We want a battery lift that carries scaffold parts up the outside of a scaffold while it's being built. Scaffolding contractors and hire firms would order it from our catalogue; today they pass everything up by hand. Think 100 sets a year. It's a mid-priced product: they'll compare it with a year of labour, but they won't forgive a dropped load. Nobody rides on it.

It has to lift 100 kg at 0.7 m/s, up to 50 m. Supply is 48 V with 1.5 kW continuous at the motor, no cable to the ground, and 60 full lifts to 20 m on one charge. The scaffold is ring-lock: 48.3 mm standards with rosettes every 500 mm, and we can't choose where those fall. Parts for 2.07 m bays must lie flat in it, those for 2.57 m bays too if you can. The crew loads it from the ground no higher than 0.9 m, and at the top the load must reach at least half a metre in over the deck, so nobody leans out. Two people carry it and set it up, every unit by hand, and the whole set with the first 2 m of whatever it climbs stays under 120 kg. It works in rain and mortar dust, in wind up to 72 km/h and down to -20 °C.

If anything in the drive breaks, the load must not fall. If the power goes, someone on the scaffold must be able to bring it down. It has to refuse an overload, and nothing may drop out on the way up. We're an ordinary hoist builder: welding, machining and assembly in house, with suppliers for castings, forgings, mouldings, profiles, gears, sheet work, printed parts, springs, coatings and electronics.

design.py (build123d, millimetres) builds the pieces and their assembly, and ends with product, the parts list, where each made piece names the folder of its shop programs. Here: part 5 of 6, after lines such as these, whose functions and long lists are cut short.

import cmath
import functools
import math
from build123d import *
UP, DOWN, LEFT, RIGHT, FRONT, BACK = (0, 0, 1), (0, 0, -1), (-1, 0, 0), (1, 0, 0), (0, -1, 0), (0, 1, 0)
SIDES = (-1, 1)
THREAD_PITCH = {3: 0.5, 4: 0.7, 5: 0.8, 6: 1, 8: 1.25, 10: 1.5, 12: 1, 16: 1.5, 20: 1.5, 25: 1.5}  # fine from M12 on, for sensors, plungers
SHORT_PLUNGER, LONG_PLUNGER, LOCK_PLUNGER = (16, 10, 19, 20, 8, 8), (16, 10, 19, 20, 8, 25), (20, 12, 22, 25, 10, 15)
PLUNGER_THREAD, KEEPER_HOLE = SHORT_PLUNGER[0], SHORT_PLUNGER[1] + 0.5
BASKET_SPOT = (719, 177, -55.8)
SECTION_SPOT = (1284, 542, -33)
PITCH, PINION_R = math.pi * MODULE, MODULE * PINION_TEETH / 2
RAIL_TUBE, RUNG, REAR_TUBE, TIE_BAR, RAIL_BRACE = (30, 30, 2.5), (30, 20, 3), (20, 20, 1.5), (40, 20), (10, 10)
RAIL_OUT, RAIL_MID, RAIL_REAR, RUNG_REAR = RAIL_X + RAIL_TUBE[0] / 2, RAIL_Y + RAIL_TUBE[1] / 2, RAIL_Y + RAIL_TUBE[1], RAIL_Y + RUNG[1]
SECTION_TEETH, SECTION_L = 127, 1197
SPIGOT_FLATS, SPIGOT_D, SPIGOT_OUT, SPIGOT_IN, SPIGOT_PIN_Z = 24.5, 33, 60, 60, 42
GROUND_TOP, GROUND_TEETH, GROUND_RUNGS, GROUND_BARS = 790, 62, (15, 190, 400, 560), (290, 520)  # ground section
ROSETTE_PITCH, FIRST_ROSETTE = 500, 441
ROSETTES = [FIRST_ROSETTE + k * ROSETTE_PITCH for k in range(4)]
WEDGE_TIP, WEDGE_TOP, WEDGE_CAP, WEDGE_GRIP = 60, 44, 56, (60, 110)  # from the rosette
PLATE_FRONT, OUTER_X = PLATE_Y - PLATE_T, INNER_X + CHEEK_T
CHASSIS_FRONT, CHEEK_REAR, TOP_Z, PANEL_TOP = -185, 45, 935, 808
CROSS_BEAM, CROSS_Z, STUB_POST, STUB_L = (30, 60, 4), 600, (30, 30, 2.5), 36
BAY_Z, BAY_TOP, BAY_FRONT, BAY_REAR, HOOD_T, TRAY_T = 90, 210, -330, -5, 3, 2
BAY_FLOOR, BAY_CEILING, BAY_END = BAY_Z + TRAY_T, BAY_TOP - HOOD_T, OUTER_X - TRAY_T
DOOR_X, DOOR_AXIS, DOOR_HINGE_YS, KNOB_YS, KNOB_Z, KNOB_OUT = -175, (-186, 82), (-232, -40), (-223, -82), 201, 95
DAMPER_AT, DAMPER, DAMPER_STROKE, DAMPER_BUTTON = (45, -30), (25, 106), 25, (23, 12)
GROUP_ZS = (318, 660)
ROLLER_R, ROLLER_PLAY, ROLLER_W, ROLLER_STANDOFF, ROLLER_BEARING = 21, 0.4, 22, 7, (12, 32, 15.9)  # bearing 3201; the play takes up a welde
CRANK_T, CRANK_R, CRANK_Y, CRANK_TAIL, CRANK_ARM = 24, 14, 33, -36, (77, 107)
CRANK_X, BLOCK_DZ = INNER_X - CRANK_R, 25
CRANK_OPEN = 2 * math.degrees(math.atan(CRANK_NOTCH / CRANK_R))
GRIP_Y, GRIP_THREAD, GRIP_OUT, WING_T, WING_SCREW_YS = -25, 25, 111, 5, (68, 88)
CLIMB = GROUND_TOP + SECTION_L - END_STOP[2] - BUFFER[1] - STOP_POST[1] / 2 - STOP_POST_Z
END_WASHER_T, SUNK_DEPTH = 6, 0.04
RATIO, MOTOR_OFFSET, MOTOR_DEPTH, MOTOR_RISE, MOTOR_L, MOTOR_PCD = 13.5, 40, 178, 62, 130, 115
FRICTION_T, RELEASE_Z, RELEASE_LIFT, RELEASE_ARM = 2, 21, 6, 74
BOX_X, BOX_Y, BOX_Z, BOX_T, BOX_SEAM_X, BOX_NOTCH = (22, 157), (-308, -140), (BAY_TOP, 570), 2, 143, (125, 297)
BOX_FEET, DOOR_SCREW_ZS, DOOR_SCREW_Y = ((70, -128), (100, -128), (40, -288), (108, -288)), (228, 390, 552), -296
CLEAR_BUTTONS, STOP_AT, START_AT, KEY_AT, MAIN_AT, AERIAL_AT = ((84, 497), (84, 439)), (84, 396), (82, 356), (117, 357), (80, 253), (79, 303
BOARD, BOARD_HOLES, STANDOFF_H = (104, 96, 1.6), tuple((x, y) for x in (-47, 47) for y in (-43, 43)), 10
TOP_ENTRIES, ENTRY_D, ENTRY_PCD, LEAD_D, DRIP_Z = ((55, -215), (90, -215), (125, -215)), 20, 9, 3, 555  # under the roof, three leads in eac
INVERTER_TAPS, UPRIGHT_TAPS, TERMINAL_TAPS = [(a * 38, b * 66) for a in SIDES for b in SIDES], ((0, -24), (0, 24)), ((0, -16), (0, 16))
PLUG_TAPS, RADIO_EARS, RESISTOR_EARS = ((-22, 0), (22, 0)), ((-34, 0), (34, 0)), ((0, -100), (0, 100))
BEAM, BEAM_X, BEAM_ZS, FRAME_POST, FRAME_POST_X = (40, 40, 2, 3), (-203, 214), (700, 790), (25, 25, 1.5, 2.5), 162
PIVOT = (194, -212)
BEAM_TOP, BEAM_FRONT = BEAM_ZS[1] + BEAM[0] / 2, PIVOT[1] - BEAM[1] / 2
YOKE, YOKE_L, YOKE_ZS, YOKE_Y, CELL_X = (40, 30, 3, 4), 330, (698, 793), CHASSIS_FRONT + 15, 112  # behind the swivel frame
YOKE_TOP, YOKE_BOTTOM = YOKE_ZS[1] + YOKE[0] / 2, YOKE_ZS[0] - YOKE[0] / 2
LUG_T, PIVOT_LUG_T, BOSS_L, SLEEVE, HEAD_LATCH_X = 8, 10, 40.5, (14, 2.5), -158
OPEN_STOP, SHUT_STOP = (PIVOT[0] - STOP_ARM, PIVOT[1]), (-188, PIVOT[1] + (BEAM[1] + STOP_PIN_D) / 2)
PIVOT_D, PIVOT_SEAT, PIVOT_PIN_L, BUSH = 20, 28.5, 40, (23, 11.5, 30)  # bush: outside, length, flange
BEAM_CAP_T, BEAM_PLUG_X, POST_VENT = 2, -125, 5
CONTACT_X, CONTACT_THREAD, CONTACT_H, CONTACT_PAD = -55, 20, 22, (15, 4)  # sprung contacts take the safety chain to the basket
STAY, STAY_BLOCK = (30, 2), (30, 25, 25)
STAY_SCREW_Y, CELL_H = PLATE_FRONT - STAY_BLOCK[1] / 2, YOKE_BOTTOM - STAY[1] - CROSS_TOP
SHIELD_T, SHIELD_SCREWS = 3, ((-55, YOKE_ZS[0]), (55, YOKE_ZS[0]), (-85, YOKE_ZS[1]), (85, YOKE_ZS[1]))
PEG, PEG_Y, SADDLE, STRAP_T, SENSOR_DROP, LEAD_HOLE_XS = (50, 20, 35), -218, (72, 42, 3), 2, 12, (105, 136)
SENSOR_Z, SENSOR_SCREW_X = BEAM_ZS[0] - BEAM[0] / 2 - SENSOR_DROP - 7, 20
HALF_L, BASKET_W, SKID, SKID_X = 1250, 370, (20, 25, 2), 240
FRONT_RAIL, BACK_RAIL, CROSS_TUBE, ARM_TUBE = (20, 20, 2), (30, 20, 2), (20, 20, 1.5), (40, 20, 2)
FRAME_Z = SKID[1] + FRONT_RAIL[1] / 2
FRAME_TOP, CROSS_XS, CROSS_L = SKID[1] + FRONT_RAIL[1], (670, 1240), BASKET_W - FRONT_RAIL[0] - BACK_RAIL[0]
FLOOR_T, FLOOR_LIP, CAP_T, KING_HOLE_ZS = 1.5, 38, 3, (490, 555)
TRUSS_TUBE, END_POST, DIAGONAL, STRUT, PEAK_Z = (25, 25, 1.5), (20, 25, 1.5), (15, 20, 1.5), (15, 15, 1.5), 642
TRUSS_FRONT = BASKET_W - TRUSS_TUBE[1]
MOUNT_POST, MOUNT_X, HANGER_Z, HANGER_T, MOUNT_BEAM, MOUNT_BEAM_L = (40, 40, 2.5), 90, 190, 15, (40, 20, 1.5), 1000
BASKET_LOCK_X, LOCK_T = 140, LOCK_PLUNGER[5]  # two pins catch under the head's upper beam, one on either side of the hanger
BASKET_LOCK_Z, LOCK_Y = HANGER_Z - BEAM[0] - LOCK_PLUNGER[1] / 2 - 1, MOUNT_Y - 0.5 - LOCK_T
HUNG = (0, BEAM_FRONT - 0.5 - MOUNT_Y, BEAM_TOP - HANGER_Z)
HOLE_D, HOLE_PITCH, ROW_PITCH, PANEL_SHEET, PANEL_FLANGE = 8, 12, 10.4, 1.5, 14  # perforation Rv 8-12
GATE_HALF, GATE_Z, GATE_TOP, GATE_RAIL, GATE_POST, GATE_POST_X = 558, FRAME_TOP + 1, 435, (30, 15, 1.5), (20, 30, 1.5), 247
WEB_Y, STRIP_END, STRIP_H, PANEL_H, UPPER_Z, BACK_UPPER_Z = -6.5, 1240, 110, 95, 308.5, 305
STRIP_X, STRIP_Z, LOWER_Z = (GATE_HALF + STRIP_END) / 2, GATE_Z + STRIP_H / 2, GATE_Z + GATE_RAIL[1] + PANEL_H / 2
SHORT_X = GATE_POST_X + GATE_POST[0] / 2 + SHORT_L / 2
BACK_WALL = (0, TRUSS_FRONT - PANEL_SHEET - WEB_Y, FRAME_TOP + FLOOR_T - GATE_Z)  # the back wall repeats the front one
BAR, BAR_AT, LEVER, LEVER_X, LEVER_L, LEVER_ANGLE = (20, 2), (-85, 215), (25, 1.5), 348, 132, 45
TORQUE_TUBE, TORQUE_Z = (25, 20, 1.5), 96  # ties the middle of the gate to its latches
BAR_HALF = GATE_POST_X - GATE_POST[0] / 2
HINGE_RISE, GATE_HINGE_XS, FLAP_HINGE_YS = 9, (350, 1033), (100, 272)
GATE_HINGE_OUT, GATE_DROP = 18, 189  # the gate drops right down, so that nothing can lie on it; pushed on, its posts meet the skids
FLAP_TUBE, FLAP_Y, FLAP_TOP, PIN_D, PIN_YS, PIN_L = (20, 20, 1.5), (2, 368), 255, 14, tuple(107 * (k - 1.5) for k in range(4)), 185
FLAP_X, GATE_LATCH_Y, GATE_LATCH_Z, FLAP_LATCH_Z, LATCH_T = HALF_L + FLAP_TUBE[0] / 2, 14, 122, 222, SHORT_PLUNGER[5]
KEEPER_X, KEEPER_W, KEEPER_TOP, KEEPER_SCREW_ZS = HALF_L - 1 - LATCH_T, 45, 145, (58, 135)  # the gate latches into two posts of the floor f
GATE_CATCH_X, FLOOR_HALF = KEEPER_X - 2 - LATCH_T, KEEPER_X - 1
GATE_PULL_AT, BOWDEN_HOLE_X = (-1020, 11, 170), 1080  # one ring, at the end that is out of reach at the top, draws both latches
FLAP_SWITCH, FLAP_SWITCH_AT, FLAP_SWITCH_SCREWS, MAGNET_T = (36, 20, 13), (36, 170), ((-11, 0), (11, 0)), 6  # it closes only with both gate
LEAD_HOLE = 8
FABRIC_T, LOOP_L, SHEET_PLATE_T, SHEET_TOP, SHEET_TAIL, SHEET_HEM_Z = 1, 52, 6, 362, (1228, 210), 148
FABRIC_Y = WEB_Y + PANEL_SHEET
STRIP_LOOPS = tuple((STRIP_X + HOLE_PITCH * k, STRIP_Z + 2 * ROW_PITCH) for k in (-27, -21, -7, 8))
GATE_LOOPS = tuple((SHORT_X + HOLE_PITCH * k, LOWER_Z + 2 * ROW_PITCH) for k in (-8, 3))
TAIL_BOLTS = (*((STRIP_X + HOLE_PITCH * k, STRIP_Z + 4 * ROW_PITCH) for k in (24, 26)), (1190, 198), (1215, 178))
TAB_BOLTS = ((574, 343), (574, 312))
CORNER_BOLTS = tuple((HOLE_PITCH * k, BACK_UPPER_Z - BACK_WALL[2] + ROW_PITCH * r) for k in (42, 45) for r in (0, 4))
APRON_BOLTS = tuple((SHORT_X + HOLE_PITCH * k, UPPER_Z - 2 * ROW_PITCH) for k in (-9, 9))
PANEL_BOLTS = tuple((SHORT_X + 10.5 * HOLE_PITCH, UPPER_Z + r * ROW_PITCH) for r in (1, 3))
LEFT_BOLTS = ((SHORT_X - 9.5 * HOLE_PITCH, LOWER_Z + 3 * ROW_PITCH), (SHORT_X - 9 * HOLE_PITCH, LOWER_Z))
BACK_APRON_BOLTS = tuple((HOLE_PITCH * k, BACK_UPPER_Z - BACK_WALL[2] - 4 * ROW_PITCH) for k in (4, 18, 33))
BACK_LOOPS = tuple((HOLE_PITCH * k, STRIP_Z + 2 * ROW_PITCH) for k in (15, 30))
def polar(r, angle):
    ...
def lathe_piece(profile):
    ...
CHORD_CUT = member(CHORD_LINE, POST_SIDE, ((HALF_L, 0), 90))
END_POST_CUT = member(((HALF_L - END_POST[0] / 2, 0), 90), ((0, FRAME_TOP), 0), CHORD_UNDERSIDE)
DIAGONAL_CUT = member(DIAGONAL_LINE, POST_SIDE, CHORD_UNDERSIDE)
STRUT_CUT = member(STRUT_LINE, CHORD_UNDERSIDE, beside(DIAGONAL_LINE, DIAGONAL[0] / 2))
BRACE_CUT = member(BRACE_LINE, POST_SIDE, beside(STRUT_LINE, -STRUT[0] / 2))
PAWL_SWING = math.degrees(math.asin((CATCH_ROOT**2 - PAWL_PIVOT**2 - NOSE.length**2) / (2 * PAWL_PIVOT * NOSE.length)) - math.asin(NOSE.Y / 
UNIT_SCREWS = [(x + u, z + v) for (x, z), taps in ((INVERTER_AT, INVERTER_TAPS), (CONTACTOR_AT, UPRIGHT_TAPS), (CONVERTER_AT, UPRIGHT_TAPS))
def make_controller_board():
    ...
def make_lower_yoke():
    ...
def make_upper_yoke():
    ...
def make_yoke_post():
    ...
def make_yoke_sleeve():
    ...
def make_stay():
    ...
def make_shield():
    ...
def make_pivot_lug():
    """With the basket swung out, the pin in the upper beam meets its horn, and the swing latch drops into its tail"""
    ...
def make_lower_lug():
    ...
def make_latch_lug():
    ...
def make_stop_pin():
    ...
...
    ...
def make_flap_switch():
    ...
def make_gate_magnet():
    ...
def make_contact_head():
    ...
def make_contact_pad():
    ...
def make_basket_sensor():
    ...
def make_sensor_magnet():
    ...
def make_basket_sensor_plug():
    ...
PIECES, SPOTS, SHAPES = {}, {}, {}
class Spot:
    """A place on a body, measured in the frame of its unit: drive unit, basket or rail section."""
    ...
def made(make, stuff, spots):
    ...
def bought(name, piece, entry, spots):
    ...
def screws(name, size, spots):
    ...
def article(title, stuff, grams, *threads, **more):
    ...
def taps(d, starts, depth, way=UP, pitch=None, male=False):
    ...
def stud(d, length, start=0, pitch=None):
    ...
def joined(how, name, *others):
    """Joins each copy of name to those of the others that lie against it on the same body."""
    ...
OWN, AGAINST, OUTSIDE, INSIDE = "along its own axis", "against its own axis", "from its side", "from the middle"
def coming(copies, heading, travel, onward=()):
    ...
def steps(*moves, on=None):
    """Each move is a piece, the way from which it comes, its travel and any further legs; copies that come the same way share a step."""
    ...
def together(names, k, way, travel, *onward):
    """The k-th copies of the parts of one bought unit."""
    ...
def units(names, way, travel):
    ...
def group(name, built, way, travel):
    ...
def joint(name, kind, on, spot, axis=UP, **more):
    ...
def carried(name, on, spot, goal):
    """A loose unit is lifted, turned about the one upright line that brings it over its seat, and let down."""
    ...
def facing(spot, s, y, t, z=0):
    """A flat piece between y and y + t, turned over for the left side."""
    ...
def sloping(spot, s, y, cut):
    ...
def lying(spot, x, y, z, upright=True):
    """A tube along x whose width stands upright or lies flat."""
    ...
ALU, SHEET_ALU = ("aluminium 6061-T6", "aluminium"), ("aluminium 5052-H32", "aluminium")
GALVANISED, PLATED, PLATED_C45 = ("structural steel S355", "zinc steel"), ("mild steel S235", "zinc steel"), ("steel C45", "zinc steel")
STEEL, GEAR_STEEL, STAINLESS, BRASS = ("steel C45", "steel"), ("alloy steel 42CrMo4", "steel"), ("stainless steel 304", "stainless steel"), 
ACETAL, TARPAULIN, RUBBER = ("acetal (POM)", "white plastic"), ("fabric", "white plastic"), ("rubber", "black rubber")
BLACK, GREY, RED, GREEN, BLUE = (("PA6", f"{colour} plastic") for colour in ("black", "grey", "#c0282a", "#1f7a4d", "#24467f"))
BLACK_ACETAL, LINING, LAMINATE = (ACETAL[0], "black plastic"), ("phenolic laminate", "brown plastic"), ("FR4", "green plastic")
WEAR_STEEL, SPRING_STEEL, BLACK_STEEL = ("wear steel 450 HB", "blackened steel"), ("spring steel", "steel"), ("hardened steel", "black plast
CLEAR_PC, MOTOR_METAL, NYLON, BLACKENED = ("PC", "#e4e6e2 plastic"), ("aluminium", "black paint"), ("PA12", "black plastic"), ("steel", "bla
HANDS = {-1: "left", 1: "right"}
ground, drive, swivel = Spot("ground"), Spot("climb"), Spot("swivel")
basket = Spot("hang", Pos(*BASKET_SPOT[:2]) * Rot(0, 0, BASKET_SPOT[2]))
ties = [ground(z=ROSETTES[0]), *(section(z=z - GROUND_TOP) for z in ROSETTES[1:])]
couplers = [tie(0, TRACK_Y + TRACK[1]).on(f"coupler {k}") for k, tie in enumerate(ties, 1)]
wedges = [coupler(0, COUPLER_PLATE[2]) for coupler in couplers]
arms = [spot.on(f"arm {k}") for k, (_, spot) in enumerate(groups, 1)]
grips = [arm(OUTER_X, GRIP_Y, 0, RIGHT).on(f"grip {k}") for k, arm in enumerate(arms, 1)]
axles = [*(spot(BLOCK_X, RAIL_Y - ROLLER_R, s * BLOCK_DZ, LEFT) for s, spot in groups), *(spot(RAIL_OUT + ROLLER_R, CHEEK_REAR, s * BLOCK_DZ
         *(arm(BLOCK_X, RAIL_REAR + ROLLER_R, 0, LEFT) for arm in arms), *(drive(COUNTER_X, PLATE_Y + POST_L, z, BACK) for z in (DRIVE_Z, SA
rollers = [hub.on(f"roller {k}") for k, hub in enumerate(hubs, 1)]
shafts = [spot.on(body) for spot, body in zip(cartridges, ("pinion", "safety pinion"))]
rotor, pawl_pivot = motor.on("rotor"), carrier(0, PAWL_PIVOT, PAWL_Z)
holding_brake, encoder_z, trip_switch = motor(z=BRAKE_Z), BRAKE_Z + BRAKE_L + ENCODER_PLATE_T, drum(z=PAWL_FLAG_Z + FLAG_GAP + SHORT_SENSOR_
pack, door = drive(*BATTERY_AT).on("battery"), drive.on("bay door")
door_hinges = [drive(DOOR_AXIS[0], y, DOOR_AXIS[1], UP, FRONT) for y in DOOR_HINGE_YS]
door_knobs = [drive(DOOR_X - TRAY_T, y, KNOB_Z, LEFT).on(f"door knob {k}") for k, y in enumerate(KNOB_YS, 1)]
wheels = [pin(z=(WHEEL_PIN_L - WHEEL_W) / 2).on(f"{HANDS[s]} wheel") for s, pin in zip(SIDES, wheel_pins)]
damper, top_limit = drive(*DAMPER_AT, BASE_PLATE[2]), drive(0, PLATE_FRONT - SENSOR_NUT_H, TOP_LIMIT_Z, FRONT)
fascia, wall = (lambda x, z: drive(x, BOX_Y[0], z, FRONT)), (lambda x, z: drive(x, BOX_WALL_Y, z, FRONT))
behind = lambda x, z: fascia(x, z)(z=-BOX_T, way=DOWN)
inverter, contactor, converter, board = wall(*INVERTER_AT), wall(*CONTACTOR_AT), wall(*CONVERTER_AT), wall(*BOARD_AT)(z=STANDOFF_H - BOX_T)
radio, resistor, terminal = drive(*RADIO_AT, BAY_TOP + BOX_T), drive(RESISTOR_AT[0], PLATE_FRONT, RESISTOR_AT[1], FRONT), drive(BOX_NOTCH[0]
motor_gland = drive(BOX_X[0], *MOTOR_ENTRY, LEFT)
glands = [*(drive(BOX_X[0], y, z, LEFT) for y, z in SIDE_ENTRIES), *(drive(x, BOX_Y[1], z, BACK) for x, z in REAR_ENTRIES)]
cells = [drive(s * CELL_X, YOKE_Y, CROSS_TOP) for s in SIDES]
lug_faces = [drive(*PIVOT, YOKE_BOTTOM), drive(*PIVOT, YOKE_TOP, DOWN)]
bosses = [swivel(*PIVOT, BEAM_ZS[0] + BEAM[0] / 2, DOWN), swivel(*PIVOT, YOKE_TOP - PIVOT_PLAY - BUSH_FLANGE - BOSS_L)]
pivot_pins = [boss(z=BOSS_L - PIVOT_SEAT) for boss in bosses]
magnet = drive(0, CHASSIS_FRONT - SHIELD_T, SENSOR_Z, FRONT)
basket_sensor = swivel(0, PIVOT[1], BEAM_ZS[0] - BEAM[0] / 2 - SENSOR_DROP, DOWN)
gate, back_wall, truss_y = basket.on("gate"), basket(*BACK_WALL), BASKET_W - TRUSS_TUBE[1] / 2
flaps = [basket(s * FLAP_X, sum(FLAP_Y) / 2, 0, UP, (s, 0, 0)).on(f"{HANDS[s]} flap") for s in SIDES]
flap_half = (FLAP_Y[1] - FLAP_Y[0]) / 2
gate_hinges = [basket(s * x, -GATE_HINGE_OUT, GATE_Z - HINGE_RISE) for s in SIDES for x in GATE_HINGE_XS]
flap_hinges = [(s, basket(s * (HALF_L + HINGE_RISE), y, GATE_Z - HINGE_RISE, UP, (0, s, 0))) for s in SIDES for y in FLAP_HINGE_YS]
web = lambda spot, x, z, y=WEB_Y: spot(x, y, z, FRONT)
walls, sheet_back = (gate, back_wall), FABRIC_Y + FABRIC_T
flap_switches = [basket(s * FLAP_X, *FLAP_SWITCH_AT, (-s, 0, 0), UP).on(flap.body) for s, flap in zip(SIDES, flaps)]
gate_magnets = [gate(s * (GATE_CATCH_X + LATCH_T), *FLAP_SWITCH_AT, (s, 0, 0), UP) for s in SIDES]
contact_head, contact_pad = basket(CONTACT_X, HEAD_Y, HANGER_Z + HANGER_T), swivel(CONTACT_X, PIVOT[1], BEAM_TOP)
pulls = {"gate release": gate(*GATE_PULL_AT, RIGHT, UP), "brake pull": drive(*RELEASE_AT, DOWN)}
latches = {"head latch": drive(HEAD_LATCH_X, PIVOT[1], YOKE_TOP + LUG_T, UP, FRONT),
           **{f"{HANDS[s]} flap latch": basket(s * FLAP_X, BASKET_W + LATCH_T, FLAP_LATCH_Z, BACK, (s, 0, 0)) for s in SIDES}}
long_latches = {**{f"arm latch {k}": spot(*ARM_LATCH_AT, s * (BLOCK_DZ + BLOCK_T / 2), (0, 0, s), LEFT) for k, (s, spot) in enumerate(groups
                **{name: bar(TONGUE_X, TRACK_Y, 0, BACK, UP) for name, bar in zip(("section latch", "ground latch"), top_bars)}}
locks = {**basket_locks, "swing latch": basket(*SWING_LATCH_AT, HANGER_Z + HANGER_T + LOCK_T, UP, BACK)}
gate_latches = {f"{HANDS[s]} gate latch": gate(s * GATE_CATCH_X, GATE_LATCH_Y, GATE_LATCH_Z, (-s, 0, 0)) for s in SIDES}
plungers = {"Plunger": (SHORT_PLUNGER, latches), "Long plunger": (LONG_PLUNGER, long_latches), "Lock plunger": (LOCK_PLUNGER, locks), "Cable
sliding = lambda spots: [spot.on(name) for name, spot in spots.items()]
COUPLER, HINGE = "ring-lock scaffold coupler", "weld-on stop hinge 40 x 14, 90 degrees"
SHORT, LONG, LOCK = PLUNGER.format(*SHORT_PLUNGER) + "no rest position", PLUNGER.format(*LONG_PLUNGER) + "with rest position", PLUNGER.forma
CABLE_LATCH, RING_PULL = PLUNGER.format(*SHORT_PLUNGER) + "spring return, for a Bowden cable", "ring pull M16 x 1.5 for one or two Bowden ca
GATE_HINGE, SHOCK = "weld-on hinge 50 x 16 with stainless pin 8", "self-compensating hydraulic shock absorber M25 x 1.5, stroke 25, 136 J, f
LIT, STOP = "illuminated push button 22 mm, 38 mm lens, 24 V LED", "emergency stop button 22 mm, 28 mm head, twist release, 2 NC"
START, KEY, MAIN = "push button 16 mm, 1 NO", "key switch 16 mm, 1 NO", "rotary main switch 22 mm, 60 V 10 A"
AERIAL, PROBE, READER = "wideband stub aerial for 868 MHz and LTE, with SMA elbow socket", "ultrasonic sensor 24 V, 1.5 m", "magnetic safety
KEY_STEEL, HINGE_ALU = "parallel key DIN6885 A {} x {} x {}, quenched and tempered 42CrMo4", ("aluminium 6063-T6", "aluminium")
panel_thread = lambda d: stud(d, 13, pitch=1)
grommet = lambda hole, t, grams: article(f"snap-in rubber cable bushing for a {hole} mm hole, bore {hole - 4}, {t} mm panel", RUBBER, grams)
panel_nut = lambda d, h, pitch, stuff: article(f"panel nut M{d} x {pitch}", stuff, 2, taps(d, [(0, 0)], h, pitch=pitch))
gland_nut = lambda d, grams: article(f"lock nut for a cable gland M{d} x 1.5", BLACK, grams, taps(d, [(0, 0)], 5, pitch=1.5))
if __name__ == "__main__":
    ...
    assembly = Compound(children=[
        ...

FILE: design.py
        *bought("Door nut", make_clinch_nut(4), "CLINCH M4", [drive(BOX_X[0] + BOX_T, DOOR_SCREW_Y, z, RIGHT) for z in DOOR_SCREW_ZS]),  # Door nut
        *bought("Foot nut", make_clinch_nut(5), "CLINCH M5", [drive(x, y, BAY_CEILING, DOWN) for x, y in BOX_FEET]),  # Foot nut
        *screws("Box foot screw", "ISO7380 M5x8", [drive(x, y, BAY_TOP + BOX_T) for x, y in BOX_FEET]),  # Box foot screw
        *screws("Box door screw", "ISO7380 M4x8", [drive(BOX_X[0] - BOX_T, DOOR_SCREW_Y, z, LEFT) for z in DOOR_SCREW_ZS]),  # Box door screw
        *bought("Entry seal", make_entry_seal(), article("snap-in cable entry seal with strain relief, three 3 mm leads, 20 mm hole, IP66", RUBBER, 4), [drive(x, y, BOX_Z[1]) for x, y in TOP_ENTRIES]),  # Entry seal
        *bought("Motor gland", make_gland(16, 19, 25, 10), {"bought": "GLAND M16", "finish": "black plastic"}, [motor_gland]),  # Motor gland
        *bought("Motor gland nut", make_nut(16, 22, 5), gland_nut(16, 1.4), [motor_gland(z=-BOX_T, way=DOWN)]),  # Motor gland nut
        *bought("Gland", make_gland(12, 15, 22, 6.5), {"bought": "GLAND M12", "finish": "black plastic"}, glands),  # Gland
        *bought("Gland nut", make_nut(12, 17, 5), gland_nut(12, 0.8), [gland(z=-BOX_T, way=DOWN) for gland in glands]),  # Gland nut
        *bought("Inverter", make_inverter(), article("sealed servo motor driver 48 V, 45 A rated, 100 A peak, IP65, with brake chopper, safe torque off and RS-485", MOTOR_METAL, 560, taps(4, INVERTER_TAPS, 9)), [inverter]),  # Inverter
        *bought("Contactor", make_contactor(), article("sealed contactor 60 V 100 A with precharge and auxiliary contact, coil 24 V 4 W", BLACK, 190, taps(4, UPRIGHT_TAPS, 9)), [contactor]),  # Contactor
        *bought("Converter", make_converter(), article("potted DC converter 48 V to 24 V 60 W, IP67", ALU, 95, taps(4, UPRIGHT_TAPS, 9)), [converter]),  # Converter
        *screws("Unit screw", "ISO7380 M4x10", [drive(x, BOX_Y[1], z, BACK) for x, z in UNIT_SCREWS]),  # Unit screw
        *bought("Radio", make_radio(), article("safety radio receiver with two stop and two hold-to-run contacts, and LTE modem 24 V 2 W, RS-485, IP65", GREY, 70), [radio]),  # Radio
        *bought("Radio stud", lathe_piece([(0, 0), (2, 0), (2, 12), (0, 12)]), "STUD M4x12", [radio(u, v, -BOX_T) for u, v in RADIO_EARS]),  # Radio stud
        *bought("Radio nut", make_lock_nut(4), "ISO10511 M4", [radio(u, v, 3) for u, v in RADIO_EARS]),  # Radio nut
        *bought("Power terminal", make_terminal(), article("feed-through terminal block, 2 poles, 125 A, with a 5 A fused tap", ("PA6", "#4f9f5a plastic"), 60, taps(4, TERMINAL_TAPS, 9)), [terminal]),  # Power terminal
        *screws("Terminal screw", "ISO7380 M4x10", [terminal(u, v, -BOX_T, DOWN) for u, v in TERMINAL_TAPS]),  # Terminal screw
        *bought("Brake resistor", make_resistor(), article("braking resistor 2.2 ohm, 1 kW for 90 s", ALU, 420), [resistor]),  # Brake resistor
        *screws("Resistor screw", "ISO7380 M4x10", [resistor(u, v, 2) for u, v in RESISTOR_EARS]),  # Resistor screw
        *bought("Standoff", make_ring(4.2, 3, STANDOFF_H), f"STANDOFF M3x{STANDOFF_H}", [board(u, v, -STANDOFF_H) for u, v in BOARD_HOLES]),  # Standoff
        *made(make_controller_board, LAMINATE, [board]),  # Controller board
        *screws("Board screw", "ISO4762 M3x8", [board(u, v, BOARD[2]) for u, v in BOARD_HOLES]),  # Board screw
        *bought("Travel button", make_control_body(22, 38, 8), article(LIT, ("PA6", "light grey plastic"), 30, panel_thread(22)), [fascia(*spot) for spot in CLEAR_BUTTONS]),  # Travel button
        *bought("Travel lens", make_control_cap(34, 8, 15, 5), article(LIT, CLEAR_PC, 6), [fascia(*spot) for spot in CLEAR_BUTTONS]),  # Travel lens
        *bought("Stop button", make_control_body(22, 27, 9), article(STOP, RED, 35, panel_thread(22)), [fascia(*STOP_AT)]),  # Stop button
        *bought("Stop head", make_stop_head(), article(STOP, RED, 8), [fascia(*STOP_AT)]),  # Stop head
        *bought("Start button", make_control_body(16, 22, 4), article(START, STAINLESS, 14, panel_thread(16)), [fascia(*START_AT)]),  # Start button
        *bought("Start cap", make_control_cap(18, 4, 9, 2), article(START, GREEN, 2), [fascia(*START_AT)]),  # Start cap
        *bought("Key switch", make_control_body(16, 20, 9), article(KEY, BLACK, 18, panel_thread(16)), [fascia(*KEY_AT)]),  # Key switch
        *bought("Key barrel", make_control_cap(10, 9, 11, 0.5), article(KEY, STAINLESS, 1.2), [fascia(*KEY_AT)]),  # Key barrel
        *bought("Main switch", make_control_body(22, 40, 14), article(MAIN, ("PA6", "light grey plastic"), 45, panel_thread(22)), [fascia(*MAIN_AT)]),  # Main switch
        *bought("Main knob", make_control_cap(26, 14, 28, 2), article(MAIN, BLACK, 8), [fascia(*MAIN_AT)]),  # Main knob
        *bought("Large panel nut", make_nut(22, 27, 4), panel_nut(22, 4, 1, BLACK), [behind(*spot) for spot in (*CLEAR_BUTTONS, STOP_AT, MAIN_AT)]),  # Large panel nut
        *bought("Small panel nut", make_nut(16, 19, 3), panel_nut(16, 3, 1, BRASS), [behind(*spot) for spot in (START_AT, KEY_AT)]),  # Small panel nut
        *bought("Aerial socket", make_aerial_socket(), article(AERIAL, BRASS, 9, stud(6.3, 11, pitch=0.7)), [fascia(*AERIAL_AT)]),  # Aerial socket
        *bought("Aerial", make_aerial(), article(AERIAL, BLACK, 5), [fascia(*AERIAL_AT)]),  # Aerial
        *bought("Aerial nut", make_nut(6.3, 8, 2), article("SMA panel nut", BRASS, 0.5, taps(6.3, [(0, 0)], 2, pitch=0.7)), [behind(*AERIAL_AT)]),  # Aerial nut

        *bought("Load cell", make_load_cell(), article("miniature S-beam load cell 10 kN, M8, 2 mV/V, IP67", STAINLESS, 240, taps(8, [(0, 0)], 14), taps(8, [(0, 0, CELL_H)], 14, DOWN)), cells),  # Load cell
        *screws("Cell screw", "ISO4762 M8x16", [cell(z=-CROSS_BEAM[2], way=DOWN) for cell in cells]),  # Cell screw
        *made(make_stay, STAINLESS, [drive(s * CELL_X, 0, z) for z in (YOKE_BOTTOM - STAY[1], YOKE_TOP) for s in SIDES]),  # Stay
        *screws("Stay screw", "ISO4762 M8x20", [drive(s * CELL_X, STAY_SCREW_Y, z, way) for z, way in ((YOKE_BOTTOM - STAY[1], DOWN), (YOKE_TOP + STAY[1], UP)) for s in SIDES]),  # Stay screw
        *screws("Yoke screw", "ISO4762 M8x150", [drive(s * CELL_X, YOKE_Y, YOKE_TOP + STAY[1]) for s in SIDES]),  # Yoke screw
        *made(make_lower_yoke, GALVANISED, [lying(drive, -YOKE_L / 2, YOKE_Y, YOKE_ZS[0])]),  # Lower yoke
        *made(make_upper_yoke, GALVANISED, [lying(drive, -YOKE_L / 2, YOKE_Y, YOKE_ZS[1])]),  # Upper yoke
        *made(make_yoke_post, GALVANISED, [drive(s * CELL_X, YOKE_Y, YOKE_BOTTOM + YOKE[0]) for s in SIDES]),  # Yoke post
        *made(make_yoke_sleeve, GALVANISED, [drive(s * CELL_X, YOKE_Y, YOKE_BOTTOM) for s in SIDES]),  # Yoke sleeve
        *made(make_pivot_lug, GALVANISED, [drive(z=YOKE_TOP)]),  # Pivot lug
        *made(make_lower_lug, GALVANISED, [drive(z=YOKE_BOTTOM, way=DOWN)]),  # Lower lug
        *made(make_latch_lug, GALVANISED, [drive(z=YOKE_TOP)]),  # Latch lug
        *made(make_stop_pin, GALVANISED, [body(*spot, YOKE_TOP + LUG_T, DOWN) for body, spot in ((drive, SHUT_STOP), (swivel, OPEN_STOP))]),  # Stop pin
        *made(make_shield, SHEET_ALU, [drive(0, CHASSIS_FRONT, 0, FRONT)]),  # Shield
        *bought("Shield insert", make_ring(6, 4, 10), article("knurled flush blind thread insert M4 for a 6 mm hole", PLATED, 1.2, taps(4, [(0, 0)], 10)), [drive(x, CHASSIS_FRONT, z, BACK) for x, z in SHIELD_SCREWS]),  # Shield insert
        *bought("Sensor magnet", make_sensor_magnet(), article("coded actuator for a magnetic safety switch", BLACK, 14, taps(4, [(s * SENSOR_SCREW_X, 0) for s in SIDES], 6)), [magnet]),  # Sensor magnet
        *screws("Magnet screw", "ISO7380 M4x8", [magnet(s * SENSOR_SCREW_X, 0, -SHIELD_T, DOWN) for s in SIDES]),  # Magnet screw
        *screws("Shield screw", "ISO7380 M4x10", [drive(x, CHASSIS_FRONT - SHIELD_T, z, FRONT) for x, z in SHIELD_SCREWS]),  # Shield screw
        *made(make_pivot_pin, STAINLESS, pivot_pins),  # Pivot pin
        *screws("Pivot screw", "ISO10642 M8x50", [pin(z=PIVOT_PIN_L - SUNK_DEPTH) for pin in pivot_pins]),  # Pivot screw
        *made(make_lower_beam, GALVANISED, [lying(swivel, BEAM_X[0], PIVOT[1], BEAM_ZS[0])]),  # Lower beam
        *made(make_upper_beam, GALVANISED, [lying(swivel, BEAM_X[0], PIVOT[1], BEAM_ZS[1])]),  # Upper beam
        *made(make_frame_post, GALVANISED, [swivel(k * FRAME_POST_X, PIVOT[1], BEAM_ZS[0] + BEAM[0] / 2) for k in (-1, 0, 1)]),  # Frame post
        *made(make_pivot_boss, GALVANISED, bosses),  # Pivot boss
        *bought("Pivot bush", make_flanged_bush(), article("flanged composite bush 20 x 23 x 11.5, flange 30", PLATED, 12), lug_faces),  # Pivot bush
        *made(make_beam_cap, GALVANISED, [swivel(x, PIVOT[1], z, (s, 0, 0), UP) for z in BEAM_ZS for s, x in zip(SIDES, BEAM_X)]),  # Beam cap
        *made(make_basket_peg, GALVANISED, [swivel(0, PEG_Y + PEG[1] / 2, BEAM_TOP, FRONT)]),  # Basket peg
        *bought("Beam grommet", make_grommet(12, 16, BEAM[2]), grommet(12, BEAM[2], 0.7), [swivel(x, PIVOT[1], BEAM_ZS[0] + s * BEAM[0] / 2, (0, 0, s)) for s, x in zip(SIDES, LEAD_HOLE_XS)]),  # Beam grommet
        *bought("Beam plug", make_hole_plug(), article("push-in rubber plug for a 12 mm hole", RUBBER, 2), [swivel(BEAM_PLUG_X, PIVOT[1], BEAM_ZS[0] + BEAM[0] / 2)]),  # Beam plug
        *bought("Contact pad", make_contact_pad(), article("sealed snap-in contact pad, 4 poles, 24 V 1 A, for a 12 mm hole", BLACK, 5), [contact_pad]),  # Contact pad
        *bought("Contact head", make_contact_head(), article("sealed spring-pin connector M20 x 1.5, 4 poles, 24 V 1 A, 3 mm of travel", BLACK, 14, stud(CONTACT_THREAD, 10)), [contact_head]),  # Contact head
        *made(make_saddle_plate, GALVANISED, [swivel(0, BEAM_FRONT, BEAM_ZS[1], FRONT)]),  # Saddle plate
        *made(make_sensor_strap, GALVANISED, [swivel(0, PIVOT[1], BEAM_ZS[0] - BEAM[0] / 2)]),  # Sensor strap
        *bought("Basket sensor", make_basket_sensor(), article(READER, BLUE, 30), [basket_sensor]),  # Basket sensor
        *bought("Basket sensor plug", make_basket_sensor_plug(), article(READER, ("PA6", "#8fc98f plastic"), 12), [basket_sensor]),  # Basket sensor plug
        *screws("Basket sensor screw", "ISO7380 M4x25", [basket_sensor(s * SENSOR_SCREW_X, 0, 14) for s in SIDES]),  # Basket sensor screw
        *bought("Basket sensor nut", make_lock_nut(4), "ISO10511 M4", [basket_sensor(s * SENSOR_SCREW_X, 0, -STRAP_T, DOWN) for s in SIDES]),  # Basket sensor nut
        *bought("Plunger body", make_plunger_body(*SHORT_PLUNGER), article(SHORT, STAINLESS, 15, stud(PLUNGER_THREAD, LATCH_T)), list(latches.values())),  # Plunger body
        *bought("Plunger pin", make_plunger_pin(*SHORT_PLUNGER), article(SHORT, BLACK_STEEL, 20), sliding(latches)),  # Plunger pin
        *bought("Long plunger body", make_plunger_body(*LONG_PLUNGER), article(LONG, STAINLESS, 30, stud(PLUNGER_THREAD, LONG_PLUNGER[5])), list(long_latches.values())),  # Long plunger body
        *bought("Long plunger pin", make_plunger_pin(*LONG_PLUNGER), article(LONG, BLACK_STEEL, 30), sliding(long_latches)),  # Long plunger pin
        *bought("Lock plunger body", make_plunger_body(*LOCK_PLUNGER), article(LOCK, STAINLESS, 33, stud(LOCK_PLUNGER[0], LOCK_T)), list(locks.values())),  # Lock plunger body
        *bought("Lock plunger pin", make_plunger_pin(*LOCK_PLUNGER), article(LOCK, BLACK_STEEL, 36), sliding(locks)),  # Lock plunger pin
        *bought("Cable latch body", make_cable_latch_body(*SHORT_PLUNGER), article(CABLE_LATCH, STAINLESS, 35, stud(PLUNGER_THREAD, LATCH_T)), list(gate_latches.values())),  # Cable latch body
        *bought("Cable latch pin", make_cable_latch_pin(*SHORT_PLUNGER), article(CABLE_LATCH, ("hardened steel", "steel"), 14), sliding(gate_latches)),  # Cable latch pin

        *made(make_skid, ALU, [basket(s * SKID_X, 0, SKID[1] / 2, BACK) for s in SIDES]),  # Skid
        *made(make_front_rail, ALU, [lying(basket, -HALF_L, FRONT_RAIL[0] / 2, FRAME_Z, False)]),  # Front rail
        *made(make_back_rail, ALU, [lying(basket, -HALF_L, BASKET_W - BACK_RAIL[0] / 2, FRAME_Z, False)]),  # Back rail

        *bought("Rail grommet", make_grommet(LEAD_HOLE, 12, BACK_RAIL[2]), grommet(LEAD_HOLE, BACK_RAIL[2], 0.4), [basket(s * CONTACT_X, BASKET_W, FRAME_Z, BACK) for s in SIDES]),  # Rail grommet
        *made(make_cross_tube, ALU, [basket(s * x, FRONT_RAIL[0], FRAME_Z, BACK) for s in SIDES for x in CROSS_XS]),  # Cross tube
        *made(make_floor_arm, ALU, [basket(s * MOUNT_X, FRONT_RAIL[0], FRAME_Z, BACK) for s in SIDES]),  # Floor arm
        *made(make_arm_doubler, ALU, [basket(s * MOUNT_X, BASKET_W, SKID[1] / 2, FRONT, UP) for s in SIDES]),  # Arm doubler
        *made(make_floor, SHEET_ALU, [basket(z=FRAME_TOP)]),  # Floor
        *made(make_king_post, ALU, [basket(0, truss_y, FRAME_TOP)]),  # King post
        *made(make_post_cap, ALU, [basket(0, truss_y, PEAK_Z)]),  # Post cap
        *made(make_chord, ALU, [sloping(basket, s, truss_y, CHORD_CUT) for s in SIDES]),  # Chord
        *made(make_end_post, ALU, [sloping(basket, s, truss_y, END_POST_CUT) for s in SIDES]),  # End post
        *made(make_diagonal, ALU, [sloping(basket, s, BASKET_W - DIAGONAL[1] / 2, DIAGONAL_CUT) for s in SIDES]),  # Diagonal
        *made(make_strut, ALU, [sloping(basket, s, TRUSS_FRONT + STRUT[1] / 2, STRUT_CUT) for s in SIDES]),  # Strut
        *made(make_truss_brace, ALU, [sloping(basket, s, TRUSS_FRONT + STRUT[1] / 2, BRACE_CUT) for s in SIDES]),  # Truss brace
        *made(make_mount_post, ALU, [basket(s * MOUNT_X, BASKET_W + MOUNT_POST[1] / 2) for s in SIDES]),  # Mount post
        *made(make_hanger, ALU, [basket(z=HANGER_Z)]),  # Hanger
        *made(make_mount_beam, ALU, [lying(basket, -MOUNT_BEAM_L / 2, BASKET_W + MOUNT_BEAM[1] / 2, HANGER_Z + HANGER_T + MOUNT_BEAM[0] / 2)]),  # Mount beam
        *made(make_latch_arm, ALU, [basket(z=HANGER_Z + HANGER_T)]),  # Latch arm
        *made(make_lock_plate, ALU, [facing(basket, s, LOCK_Y, LOCK_T, BASKET_LOCK_Z) for s in SIDES]),  # Lock plate
        *made(make_gate_keeper, ALU, [basket(x, 0, 0, RIGHT) for x in (-KEEPER_X - LATCH_T, KEEPER_X)]),  # Gate keeper
        *made(make_flap_guide, ALU, [facing(basket, s, -CAP_T, CAP_T) for s in SIDES]),  # Flap guide
        *screws("Flap guide screw", "ISO7380 M5x12", [basket(s * (KEEPER_X + LATCH_T / 2), -CAP_T, z, FRONT) for s in SIDES for z in KEEPER_SCREW_ZS]),  # Flap guide screw
        *made(make_flap_catch, ALU, [facing(basket, s, BASKET_W, LATCH_T, FLAP_LATCH_Z) for s in SIDES]),  # Flap catch
        *made(make_back_panel, SHEET_ALU, [web(back_wall, 0, z) for z in (STRIP_Z, BACK_UPPER_Z - BACK_WALL[2])]),  # Back panel
        *made(make_side_strip, SHEET_ALU, [web(spot, s * STRIP_X, STRIP_Z) for spot in walls for s in SIDES]),  # Side strip
        *made(make_gate_rail, ALU, [lying(gate, -GATE_HALF, -GATE_RAIL[0] / 2, z, False) for z in (GATE_Z + GATE_RAIL[1] / 2, GATE_TOP - GATE_RAIL[1] / 2)]),  # Gate rail
        *made(make_gate_post, ALU, [gate(s * x, -GATE_POST[1] / 2, GATE_Z + GATE_RAIL[1]) for s in SIDES for x in (GATE_POST_X, GATE_HALF - GATE_POST[0] / 2)]),  # Gate post
        *made(make_gate_panel, SHEET_ALU, [web(gate, 0, z) for z in (LOWER_Z, UPPER_Z)]),  # Gate panel
        *made(make_short_panel, SHEET_ALU, [web(gate, s * SHORT_X, z) for z in (LOWER_Z, UPPER_Z) for s in SIDES]),  # Short panel
        *made(make_torque_tube, ALU, [gate(s * GATE_HALF, FABRIC_Y + TORQUE_TUBE[0] / 2, TORQUE_Z, (s, 0, 0), (0, s, 0)) for s in SIDES]),  # Torque tube
        *made(make_tube_foot, ALU, [gate(s * x, 0, TORQUE_Z, BACK) for s in SIDES for x in (GATE_POST_X, GATE_HALF - GATE_POST[0] / 2)]),  # Tube foot
        *made(make_gate_pull_lug, ALU, [gate(*GATE_PULL_AT, LEFT, FRONT)]),  # Gate pull lug
        *made(make_divider, ALU, [gate(0, WEB_Y - RAIL_BRACE[1] / 2, GATE_Z + GATE_RAIL[1] + 2 * PANEL_SHEET)]),  # Divider
        *made(make_hinge_strap, ALU, [web(gate, s * GATE_HINGE_XS[1], STRIP_Z, FABRIC_Y - PANEL_FLANGE) for s in SIDES]),  # Hinge strap
        *made(make_gate_bar, ALU, [gate(-BAR_HALF, *BAR_AT, RIGHT)]),  # Gate bar
        *made(make_bar_arm, ALU, [gate(x, *BAR_AT, RIGHT) for x in (-BAR_HALF, BAR_HALF - SHEET_PLATE_T)]),  # Bar arm
        *made(make_lever, ALU, levers := [gate(s * LEVER_X, -GATE_RAIL[0] / 2, GATE_TOP, (0, *polar(1, 90 - LEVER_ANGLE)), (0, *polar(1, -LEVER_ANGLE))) for s in SIDES]),  # Lever
        *bought("Lever cap", make_tube_plug(LEVER, 12), article("tube plug for round tube 25 x 1.5", ("TPE", "black plastic"), 5), [lever(z=LEVER_L) for lever in levers]),  # Lever cap
        *bought("Bar cap", make_tube_plug(BAR, 4), article("tube plug for round tube 20 x 2", ("TPE", "black plastic"), 3), [gate(s * BAR_HALF, *BAR_AT, (s, 0, 0)) for s in SIDES]),  # Bar cap
        *made(make_gate_catch, ALU, [gate(x, 0, 0, RIGHT) for x in (-GATE_CATCH_X - LATCH_T, GATE_CATCH_X)]),  # Gate catch
        *bought("Gate magnet", make_gate_magnet(), article("coded magnet 36 x 20 x 6 with two M4 inserts", BLACK, 10, taps(4, FLAP_SWITCH_SCREWS, MAGNET_T)), gate_magnets),  # Gate magnet
        *screws("Gate magnet screw", "ISO7380 M4x12", [spot(u, v, -LATCH_T, DOWN) for spot in gate_magnets for u, v in FLAP_SWITCH_SCREWS]),  # Gate magnet screw
        *made(make_sheet_tab, ALU, [facing(gate, s, sheet_back, SHEET_PLATE_T) for s in SIDES]),  # Sheet tab
        *made(make_tail_plate, ALU, [facing(spot, s, sheet_back, SHEET_PLATE_T) for spot in walls for s in SIDES]),  # Tail plate
        *made(make_corner_plate, ALU, [facing(back_wall, s, WEB_Y - SHEET_PLATE_T, SHEET_PLATE_T) for s in SIDES]),  # Corner plate
        *made(make_front_sheet, TARPAULIN, [facing(gate, s, FABRIC_Y, FABRIC_T) for s in SIDES]),  # Front sheet
        *made(make_back_sheet, TARPAULIN, [facing(back_wall, s, FABRIC_Y, FABRIC_T) for s in SIDES]),  # Back sheet
        *made(make_apron, TARPAULIN, [facing(gate, s, FABRIC_Y, FABRIC_T) for s in SIDES]),  # Apron
        *made(make_back_apron, TARPAULIN, [facing(back_wall, s, FABRIC_Y, FABRIC_T) for s in SIDES]),  # Back apron
        *bought("Sheet bolt", make_flange_bolt(), article("hex flange bolt M6 x 10, class 8.8, zinc plated, DIN 6921", PLATED, 7.1, stud(6, 10)), [
            *(web(spot, s * x, z, WEB_Y if z < SHEET_HEM_Z else FABRIC_Y) for spot in walls for s in SIDES for x, z in TAIL_BOLTS),
            *(web(gate, s * x, z, y) for s in SIDES for bolts, y in ((TAB_BOLTS, FABRIC_Y), (APRON_BOLTS + PANEL_BOLTS, WEB_Y)) for x, z in bolts),
            *(web(back_wall, s * x, z) for s in SIDES for x, z in BACK_APRON_BOLTS), *(back_wall(s * x, sheet_back, z, BACK) for s in SIDES for x, z in CORNER_BOLTS),
            *(web(gate, -x, z) for x, z in LEFT_BOLTS), web(gate, -GATE_LOOPS[0][0], GATE_LOOPS[0][1] + LOOP_L, FABRIC_Y)]),  # Sheet bolt
        *bought("Apron nut", make_lock_nut(6), "ISO7040 M6", [*(spot(s * x, sheet_back, z, BACK) for spot, bolts in zip(walls, (APRON_BOLTS, BACK_APRON_BOLTS)) for s in SIDES for x, z in bolts),
                                                             *(gate(s * x, FABRIC_Y, z, BACK) for s in SIDES for x, z in PANEL_BOLTS),
                                                             *(gate(-x, FABRIC_Y, z, BACK) for x, z in LEFT_BOLTS), gate(-GATE_LOOPS[0][0], sheet_back, GATE_LOOPS[0][1] + LOOP_L, BACK)]),  # Apron nut
        *bought("Tarp loop", make_tarp_loop(), article("elastic tarpaulin loop with button", RUBBER, 5), [*(web(spot, s * x, z) for spot in walls for s in SIDES for x, z in STRIP_LOOPS), *(web(gate, s * x, z) for s in SIDES for x, z in GATE_LOOPS[s < 0:]), *(web(back_wall, s * x, z) for s in SIDES for x, z in BACK_LOOPS)]),  # Tarp loop
        *made(make_flap_rail, ALU, [flap(0, -flap_half, GATE_Z + FLAP_TUBE[0] / 2, BACK) for flap in flaps]),  # Flap rail
        *made(make_flap_top_rail, ALU, [flap(0, -flap_half, FLAP_TOP - FLAP_TUBE[0] / 2, BACK) for flap in flaps]),  # Flap top rail
        *made(make_flap_post, ALU, [flap(0, k * (flap_half - FLAP_TUBE[0] / 2), GATE_Z + FLAP_TUBE[0], UP, (s, 0, 0)) for s, flap in zip(SIDES, flaps) for k in SIDES]),  # Flap post
        *made(make_flap_panel, SHEET_ALU, [flap(FLAP_TUBE[0] / 2 - 2, 0, (GATE_Z + FLAP_TOP) / 2, RIGHT) for flap in flaps]),  # Flap panel
        *made(make_end_pin, ALU, [flap(0, y, FLAP_TOP - FLAP_TUBE[1]) for flap in flaps for y in PIN_YS]),  # End pin
        *made(make_switch_pad, ALU, [basket(x, 0, 0, RIGHT).on(flap.body) for x, flap in zip((-FLAP_X - SHEET_PLATE_T, FLAP_X), flaps)]),  # Switch pad
        *bought("Flap switch", make_flap_switch(), article("coded magnetic safety switch 24 V, 2 NO, 5 mm range, IP67", BLACK, 18), flap_switches),  # Flap switch
        *screws("Flap switch screw", "ISO7380 M4x16", [switch(u, v, FLAP_SWITCH[2] - 3) for switch in flap_switches for u, v in FLAP_SWITCH_SCREWS]),  # Flap switch screw
        *bought("Flap grommet", make_grommet(LEAD_HOLE, 12, FLAP_TUBE[2]), grommet(LEAD_HOLE, FLAP_TUBE[2], 0.4), [basket(s * FLAP_X, FLAP_SWITCH_AT[0], GATE_Z + FLAP_TUBE[0]).on(flap.body) for s, flap in zip(SIDES, flaps)]),  # Flap grommet
        *bought("Gate hinge base", make_gate_hinge_base(), article(GATE_HINGE, HINGE_ALU, 36), gate_hinges),  # Gate hinge base
        *bought("Gate hinge leaf", make_gate_hinge_leaf(), article(GATE_HINGE, HINGE_ALU, 12), [hinge.on("gate") for hinge in gate_hinges]),  # Gate hinge leaf
        *bought("Hinge base", make_hinge_base(), article(HINGE, HINGE_ALU, 14), [*door_hinges, *(hinge for _, hinge in flap_hinges)]),  # Hinge base
        *bought("Hinge leaf", make_hinge_leaf(), article(HINGE, HINGE_ALU, 9, taps(4, [(0, 0, HINGE_RISE)], 5, DOWN)),
                [*(hinge.on("bay door") for hinge in door_hinges), *(hinge.on(f"{HANDS[s]} flap") for s, hinge in flap_hinges)]),  # Hinge leaf
    ])

    bodies = {}
    for copy, spot in SPOTS.items():
        bodies.setdefault(spot.body, []).append(copy)

    WELDS = (
        ("Base plate", "Ground member", "Ground chord", "Ground track"), *((rung, "Ground member", "Side member", "Rail tie") for rung in ("Rung", "Top rung", "Foot rung")),
        *((member, "Top tie bar", "Tie bar", "Rear bar") for member in ("Ground chord", "Rear chord", "Ground track", "Tie track")), ("Rail tie", "Ground chord", "Rear chord"),
        ("Rail brace", "Rear chord", "Top tie bar"), ("Rail tongue", "Tie bar"),
        ("Drive plate", "Cheek", "Rib", "Stay block", "Bay hood"), ("Cheek", "Top bar", "Bay hood", "Release lug"), *((panel, "Cheek", "Cross beam", "Stub post", "Bay hood") for panel in ("Side panel", "Left panel")), ("Cross beam", "Stub post", "Roof"),
        ("Bay hood", "Bay tray", "Bay end", "Latch bar", "Hold down bar"), ("Bay tray", "Bay end", "Sill", "Rear guide", "Foot", "Foot slope", "Wheel bracket", "Damper block"), ("Damper post", "Bay tray", "Bay hood"), ("Foot", "Foot slope"),
        ("Box back", "Box floor", "Box side", "Box top"), ("Box side", "Box floor", "Box top"), ("Seal frame", "Box back", "Box floor", "Box side", "Box top"), ("Box door", "Door tab"),
        ("Lower yoke", "Yoke post", "Lower lug"), ("Upper yoke", "Yoke post", "Pivot lug", "Latch lug"), ("Stop pin", "Latch lug", "Upper beam"), ("Yoke sleeve", "Lower yoke", "Upper yoke"),
        ("Lower beam", "Frame post", "Pivot boss", "Sensor strap", "Beam cap"), ("Upper beam", "Frame post", "Pivot boss", "Basket peg", "Saddle plate", "Beam cap"),
        ("Front rail", "Skid", "Cross tube", "Floor arm", "Floor"), ("Back rail", "Skid", "Cross tube", "Floor arm", "Floor", "King post", "End post", "Mount post"),
        ("Arm doubler", "Floor arm", "Back rail", "Mount post"), ("Gate keeper", "Front rail", "Cross tube"),
        ("King post", "Post cap", "Chord", "Diagonal", "Truss brace", "Mount beam", "Back panel"), ("Chord", "End post", "Diagonal", "Strut"), ("Strut", "Diagonal", "Truss brace", "Back panel-2"),
        ("Hanger", "Mount post", "Mount beam", "Lock plate"), ("Mount beam", "Diagonal"), ("Latch arm", "Hanger", "Mount beam"), ("Lock plate", "Mount post"), ("End post", "Flap catch", "Side strip"), ("Floor", "Back panel", "Side strip"),
        ("Gate post", "Gate rail", "Gate panel", "Short panel", "Side strip", "Bar arm", "Sheet tab"), ("Gate bar", "Bar arm"), ("Gate rail", "Lever"), ("Gate panel", "Divider"), ("Side strip", "Hinge strap", "Gate catch"),
        ("Torque tube", "Tube foot", "Side strip", "Gate catch", "Gate pull lug"), ("Tube foot", "Gate post"), ("Gate hinge base", "Front rail"), ("Gate hinge leaf", "Gate rail", "Side strip", "Hinge strap"),
        ("Flap post", "Flap rail", "Flap top rail", "Flap panel", "Switch pad"), ("Flap rail", "Flap panel"), ("Flap top rail", "Flap panel", "End pin"), ("Hinge base", "Sill", "Cross tube"), ("Hinge leaf", "Flap rail"),
    )
    PRESSED = (("Spigot pin", "Spigot", "Side member"), ("Rack pin", "Rack", "Ground rack", "Top rung", "Foot rung"), ("Rail key", "Foot rung"), ("Pawl pin", "Pawl carrier"), ("Pawl bush", "Pawl"), ("Pilot ring", "Brake drum"), ("Brake dust ring", "Brake body"), ("Brake lid seal", "Brake lid"),
               ("Door nut", "Box back"), ("Foot nut", "Bay hood"), ("Radio stud", "Box floor"),
               ("Shield insert", "Lower yoke", "Upper yoke"), ("Pinion shaft", "Shaft inner ring"), ("Pivot bush", "Pivot lug", "Lower lug"), ("Standoff", "Box back"), ("Lever cap", "Lever"), ("Bar cap", "Gate bar"))
    GLUED = (("Cell block", "Battery case"), ("Key rib", "Battery case"), ("Door pad", "Bay door"), ("Door gasket", "Seal frame"), ("Brake lining-1", "Brake drum"), ("Brake lining-2", "Pressure ring"))
    joins = [*(join for how, sets in (("weld", WELDS), ("press", PRESSED), ("glue", GLUED)) for names in sets for join in joined(how, *names)),
             *joined("snap", "Roller tyre", "Roller outer ring"), *joined("snap", "Tarp loop", "Side strip", "Short panel", "Back panel"), *joined("snap", "Hood grommet", "Bay hood"), *joined("snap", "Beam grommet", "Lower beam"),
             *joined("snap", "Entry seal", "Box top"), *joined("snap", "Beam plug", "Lower beam"), *joined("snap", "Contact pad", "Upper beam"), *joined("snap", "Rail grommet", "Back rail"), *joined("snap", "Flap grommet", "Flap rail")]

    hung = {"hang.turn": -BASKET_SPOT[2], "hang.slide": HUNG[2]}
    stacked = {"stack.turn": -SECTION_SPOT[2], "stack.slide": GROUND_TOP - SPIGOT_OUT}
    grip_out, knob_out = 360 * GRIP_OUT / THREAD_PITCH[10], 360 * KNOB_OUT / THREAD_PITCH[6]
    travels = {name: size[4] for size, spots in plungers.values() for name in spots} | {"gate release": SHORT_PLUNGER[4], "brake pull": RELEASE_ARM * math.radians(RELEASE_LIFT)}
    pulled = lambda *names: {name: travels[name] for name in names}
    to_wedge, to_grip = (ROSETTE_PITCH - WEDGE_TIP - top for top in (WEDGE_TOP, WEDGE_CAP))
    tie_runs = ([WEDGE_TIP - FIRST_ROSETTE, ROSETTE_PITCH], [GROUND_TOP - ROSETTES[1], to_wedge], [-to_wedge, to_grip], [-to_grip, ROSETTE_PITCH])  # to the next coupler, or to the track's end
    # On site the rail is stacked to 50 m; here the climb ends on the second section
    # Basket and section are carried by hand, and the section is held upright until it is stacked
    joints = [
        joint("climb", "slide", "ground", drive(0, RAIL_MID, GROUP_ZS[0]), range=[0, CLIMB], after={**stacked, **hung}),
        carried("stack", "ground", SECTION_SPOT, (0, 0)),
        joint("swivel", "hinge", "climb", drive(*PIVOT, BEAM_ZS[0]), range=[0, 90], after={**hung, **pulled("head latch", "swing latch")}, holds_by=["Plunger pin-1", "Upper beam-1"]),
        carried("hang", "swivel", BASKET_SPOT, HUNG),
        joint("gate", "hinge", "hang", gate_hinges[1], RIGHT, range=[0, GATE_DROP], after={**hung, **pulled("gate release")}, holds_by=["Cable latch pin-2", "Gate keeper-2"]),
        *(joint(f"{HANDS[s]} flap", "hinge", "hang", hinge, RIGHT, range=[0, 90], after=pulled(f"{HANDS[s]} flap latch"), holds_by=held)
          for (s, hinge), held in zip(flap_hinges[::2], (["Plunger pin-2", "Flap post-1"], ["Plunger pin-3", "Flap post-4"]))),
        *(joint(name, "slide", spot.body, spot, range=[0, travels[name]], holds_by=[f"{kind} pin-{k}", f"{kind} body-{k}"])
          for kind, (_, spots) in plungers.items() for k, (name, spot) in enumerate(spots.items(), 1)),
        *(joint(coupler.body, "slide", tie.body, coupler, range=run, holds_by=[f"Slide nut-{k}", "Tie track-1" if k > 1 else "Ground track-1"], comes_out=run is not tie_runs[2])
          for k, (coupler, tie, run) in enumerate(zip(couplers, ties, tie_runs), 1)),
        *(joint(name, "slide", spot.body, spot, range=[0, travels[name]], holds_by=[f"Pull ring-{k}", f"Pull body-{k}"]) for k, (name, spot) in enumerate(pulls.items(), 1)),
        joint("damper", "slide", "climb", damper, DOWN, range=[0, DAMPER_STROKE]),
        joint("pinion", "hinge", "climb", shafts[0]),
        joint("rotor", "hinge", "climb", rotor),
        joint("brake release", "hinge", "climb", holding_brake(z=RELEASE_Z), FRONT, range=[0, RELEASE_LIFT], holds_by=["Brake release-1", "Brake body-1"]),
        joint("safety pinion", "hinge", "climb", shafts[1]),
        joint("pawl", "hinge", "safety pinion", pawl_pivot, DOWN, range=[0, round(PAWL_SWING, 1)]),
        *(joint(arm.body, "hinge", "climb", arm(CRANK_X, CRANK_Y), DOWN, range=[0, round(CRANK_OPEN, 2)], after={grip.body: grip_out, **pulled(f"arm latch {k}")}, holds_by=[f"Grip screw-{k}", f"Cheek-{2 - k % 2}"])
          for k, (arm, grip) in enumerate(zip(arms, grips), 1)),
        *(joint(grip.body, "screw", arm.body, grip, pitch=THREAD_PITCH[10], range=[0, grip_out], comes_out=True) for arm, grip in zip(arms, grips)),
        *(joint(roller.body, "hinge", axle.body, roller(z=ROLLER_STANDOFF)) for axle, roller in zip(axles, rollers)),
        *(joint(wheel.body, "hinge", "climb", wheel) for wheel in wheels),
        joint("bay door", "hinge", "climb", door_hinges[0], RIGHT, range=[0, 90], after={knob.body: knob_out for knob in door_knobs}, holds_by=["Door knob-1", "Latch bar-1"]),
        *(joint(knob.body, "screw", "climb", knob, pitch=THREAD_PITCH[6], range=[0, knob_out], comes_out=True) for knob in door_knobs),
        joint("battery", "slide", "climb", pack, LEFT, range=[0, 2 * OUTER_X], after={"bay door": 90, **{knob.body: knob_out for knob in door_knobs}}, comes_out=True),
    ]

    # Pinions and rollers run on from the ground section to the stacked one; each couple names the first only
    tracks = {1: "Ground member-1", 2: "Ground member-2", 11: "Ground member-1", 12: "Ground member-2", 13: "Ground rack-1", 14: "Ground rack-1"}
    couples = [
        *({"follows": shaft.body, "drive": "climb", "ratio": math.degrees(1 / PINION_R), "between": [f"Pinion-{k}", "Ground rack-1"]} for k, shaft in enumerate(shafts, 1)),
        {"follows": "rotor", "drive": "pinion", "ratio": RATIO, "between": ["Gearbox input-1", "Gearbox output-1"], "unit": True},
        *({"follows": f"roller {k}", "drive": "climb", "friction": True, "between": [f"Roller tyre-{k}", track]} for k, track in tracks.items()),
        *({"follows": name, "drive": "gate release", "ratio": 1, "cable": True} for name in gate_latches),
        {"follows": "brake release", "drive": "brake pull", "ratio": math.degrees(1 / RELEASE_ARM), "cable": True},
    ]

    def rail_steps(member, chord, channel, rack_name, on):
        return steps((member, UP, 20), ("Top rung", FRONT, 40), ("Foot rung", FRONT, 40), ("Rung", FRONT, 40), ("Rail tie", BACK, 20), (chord, BACK, 30), ("Rear bar", BACK, 30), ("Top tie bar", BACK, 30), ("Tie bar", BACK, 30),
                     ("Rail brace", BACK, 30), ("Rail tongue", DOWN, 70), (channel, BACK, 10), (rack_name, FRONT, 30), ("Rack screw", OWN, 120), ("End rack screw", OWN, 120), ("Rack pin", OWN, 45), on=on)

    def hinge_steps(*ks):
        return [together(("Hinge base", "Hinge leaf"), k, FRONT, 30) for k in ks]

    def plunger_steps(kind, ks, *onward):
        return [together((f"{kind} body", f"{kind} pin"), k, UP, sum(plungers[kind][0][4:]) + 1, *onward) for k in ks]

    def coupler_steps(k):
        bolts = [(f"Coupler bolt-{n}", OWN, 35) for n in (2 * k - 1, 2 * k)]
        head = coming([f"Wedge head-{k}", f"Wedge-{k}", *["Wedge grip-1"] * (k == 3)], wedges[k - 1].way(BACK), 20)
        return group(f"coupler {k}", [*steps((f"Coupler plate-{k}", OWN, 10), *bolts), head, *steps((f"Coupler screw-{k}", OWN, 35), (f"Slide nut-{k}", FRONT, 20))], UP, SECTION_L)

    aside = lambda spot, way: Spot("", spot.unit).way(way)
    bay = [*steps(("Bay tray", UP, 10), ("Rear guide", UP, 130), ("Damper post", UP, 130), ("Damper block", DOWN, 10), ("Bay end", RIGHT, 10)), *group("hood", steps(("Bay hood", UP, 10), ("Hold down bar", DOWN, 20), ("Foot nut", OWN, 10)), UP, 110),
           *steps(("Latch bar", LEFT, 20), ("Sill", DOWN, 20), ("Foot slope", DOWN, 20), ("Foot", DOWN, 90), ("Wheel bracket", DOWN, 20)),
           *hinge_steps(1, 2)]
    chassis = [*steps(("Drive plate", UP, 10), ("Cheek", OUTSIDE, 20), ("Rib", BACK, 100), ("Rib bolt", OWN, 25), ("Stay block", FRONT, 60), ("Side panel", RIGHT, 20), ("Left panel", LEFT, 20), ("Top bar", FRONT, 40),
                      ("Cross beam", FRONT, 80), ("Stub post", FRONT, 40), ("Roof", FRONT, 20), ("Release lug", BACK, 40)), *group("bay", bay, DOWN, 20)]

    fittings = [*steps(("Warning lamp", OWN, 20), ("Lamp screw", OWN, 15, (0, 0, -40), (0, -150, 0)), ("Side handle", OWN, 20), ("Handle foot screw", OWN, 25), ("Handle head screw", OWN, 20),
                       ("Sensor bracket", FRONT, 20), ("Bracket screw", OWN, 15), ("Rail sensor-1", OWN, 70), ("Rail sensor-2", OWN, 70), ("Sensor nut-1", OWN, 68), ("Sensor nut-2", OWN, 68), ("Arm switch", OWN, 15, (0, 0, 40), (0, -160, 0)), ("Top sensor", OWN, 20), ("Top sensor screw", OWN, 15),
                       ("Brake resistor", OWN, 20), ("Resistor screw", OWN, 25), ("Battery slide", LEFT, 360), ("Slide screw", OWN, 15), ("Front guide", LEFT, 360), ("Guide screw", OWN, 20), ("Bay disc", OWN, 10), ("Disc knob", OWN, 20),
                       ("Battery plug", LEFT, 360), ("Plug screw", OWN, 15), ("Hood grommet", OWN, 10), ("Foot handle", OWN, 20), ("Foot handle screw", OWN, 14)),
                *units(("Ground sensor", "Ground sensor plug"), UP, 20), *units(("Wheel centre", "Wheel tyre"), UP, 20), *steps(("Ground sensor screw", OWN, 30), ("Wheel pin", OWN, 50), ("Cable clip", OWN, 20), ("Clip screw", OWN, 20), ("Panel screw", OWN, 15), ("Panel nut", OWN, 20)),
                *group("top limit", steps(("Rail sensor-3", OWN, 10), ("Sensor nut-3", OWN, 68)), FRONT, 70), *steps(("Bottom limit switch", AGAINST, 45), ("Sensor nut-6", OWN, 20), ("Sensor nut-7", OWN, 28, (-200, 0, 0))),
                *units(("Damper body", "Damper rod"), DOWN, 60), *steps(("Damper nut", OWN, 70)), together(("Pull body", "Pull ring"), 2, UP, 40)]

    def roller_steps(*ks):
        pressed = lambda k: [{"put": [f"Roller tyre-{k}"]}, together(("Roller inner ring", "Roller outer ring"), k, UP, 22)]
        return [step for k in ks for step in (*steps((f"Roller spacer-{k}", OWN, 10)), *group(f"roller {k}", pressed(k), rollers[k - 1].way(), 22), *steps((f"Roller washer-{k}", OWN, 10), (f"Roller screw-{k}", OWN, 37, (0, 100, 0))))]

    def arm_steps(k):
        built = [*steps(("Roller arm", UP, 10), ("Wing", OWN, 20), ("Wing bolt", OWN, 20), ("Retaining hook", OWN, 10), ("Hook screw", OWN, 25), ("Arm flag", FRONT, 30), ("Flag screw", OWN, 15), on=f"arm {k}"), *roller_steps(8 + k)]
        build, put = group(f"arm {k}", built, BACK, 100)
        parked = {f"Long plunger pin-{k}": [0, 0, LONG_PLUNGER[4]]}
        return [build, {**put, "aside": parked}, *steps((f"Arm pin-{k}", OWN, 80, (0, 100, 0)), (f"Grip screw-{k}", OWN, 30))]

    latch_blocks = [step for k in range(1, 5) for step in group(f"block {k}", [{"put": [f"Roller block-{k}"]}, *plunger_steps("Long plunger", [k])], BACK, 70)]
    guides = [*latch_blocks, *steps(("Hinge block", BACK, 60), ("Block screw", OWN, 25), ("Roller post", OWN, 20), ("Stop post", OWN, 20), ("Post screw", OWN, 30), ("Buffer", OWN, 20)), *roller_steps(*range(1, 9), 13, 14)]

    def cartridge(k):
        rings = ("Shaft inner ring", "Shaft outer ring")
        shaft = [{"put": [f"Pinion shaft-{k}"]}, together(rings, 2 * k - 1, UP, 95), *steps((f"Inner spacer-{k}", OWN, 80), (f"Outer spacer-{k}", OWN, 80)), together(rings, 2 * k, UP, 50)]
        built = [*shaft, *steps((f"Bearing housing-{k}", OWN, 100), (f"Pinion ring-{k}", OWN, 35), (f"Pinion key-{k}", OWN, 10), (f"Pinion-{k}", OWN, 30), (f"End washer-{k}", OWN, 15), (f"Shaft screw-{k}", OWN, 25), (f"Stub key-{k}", OWN, 10))]
        return group(f"cartridge {k}", built, FRONT, 110)
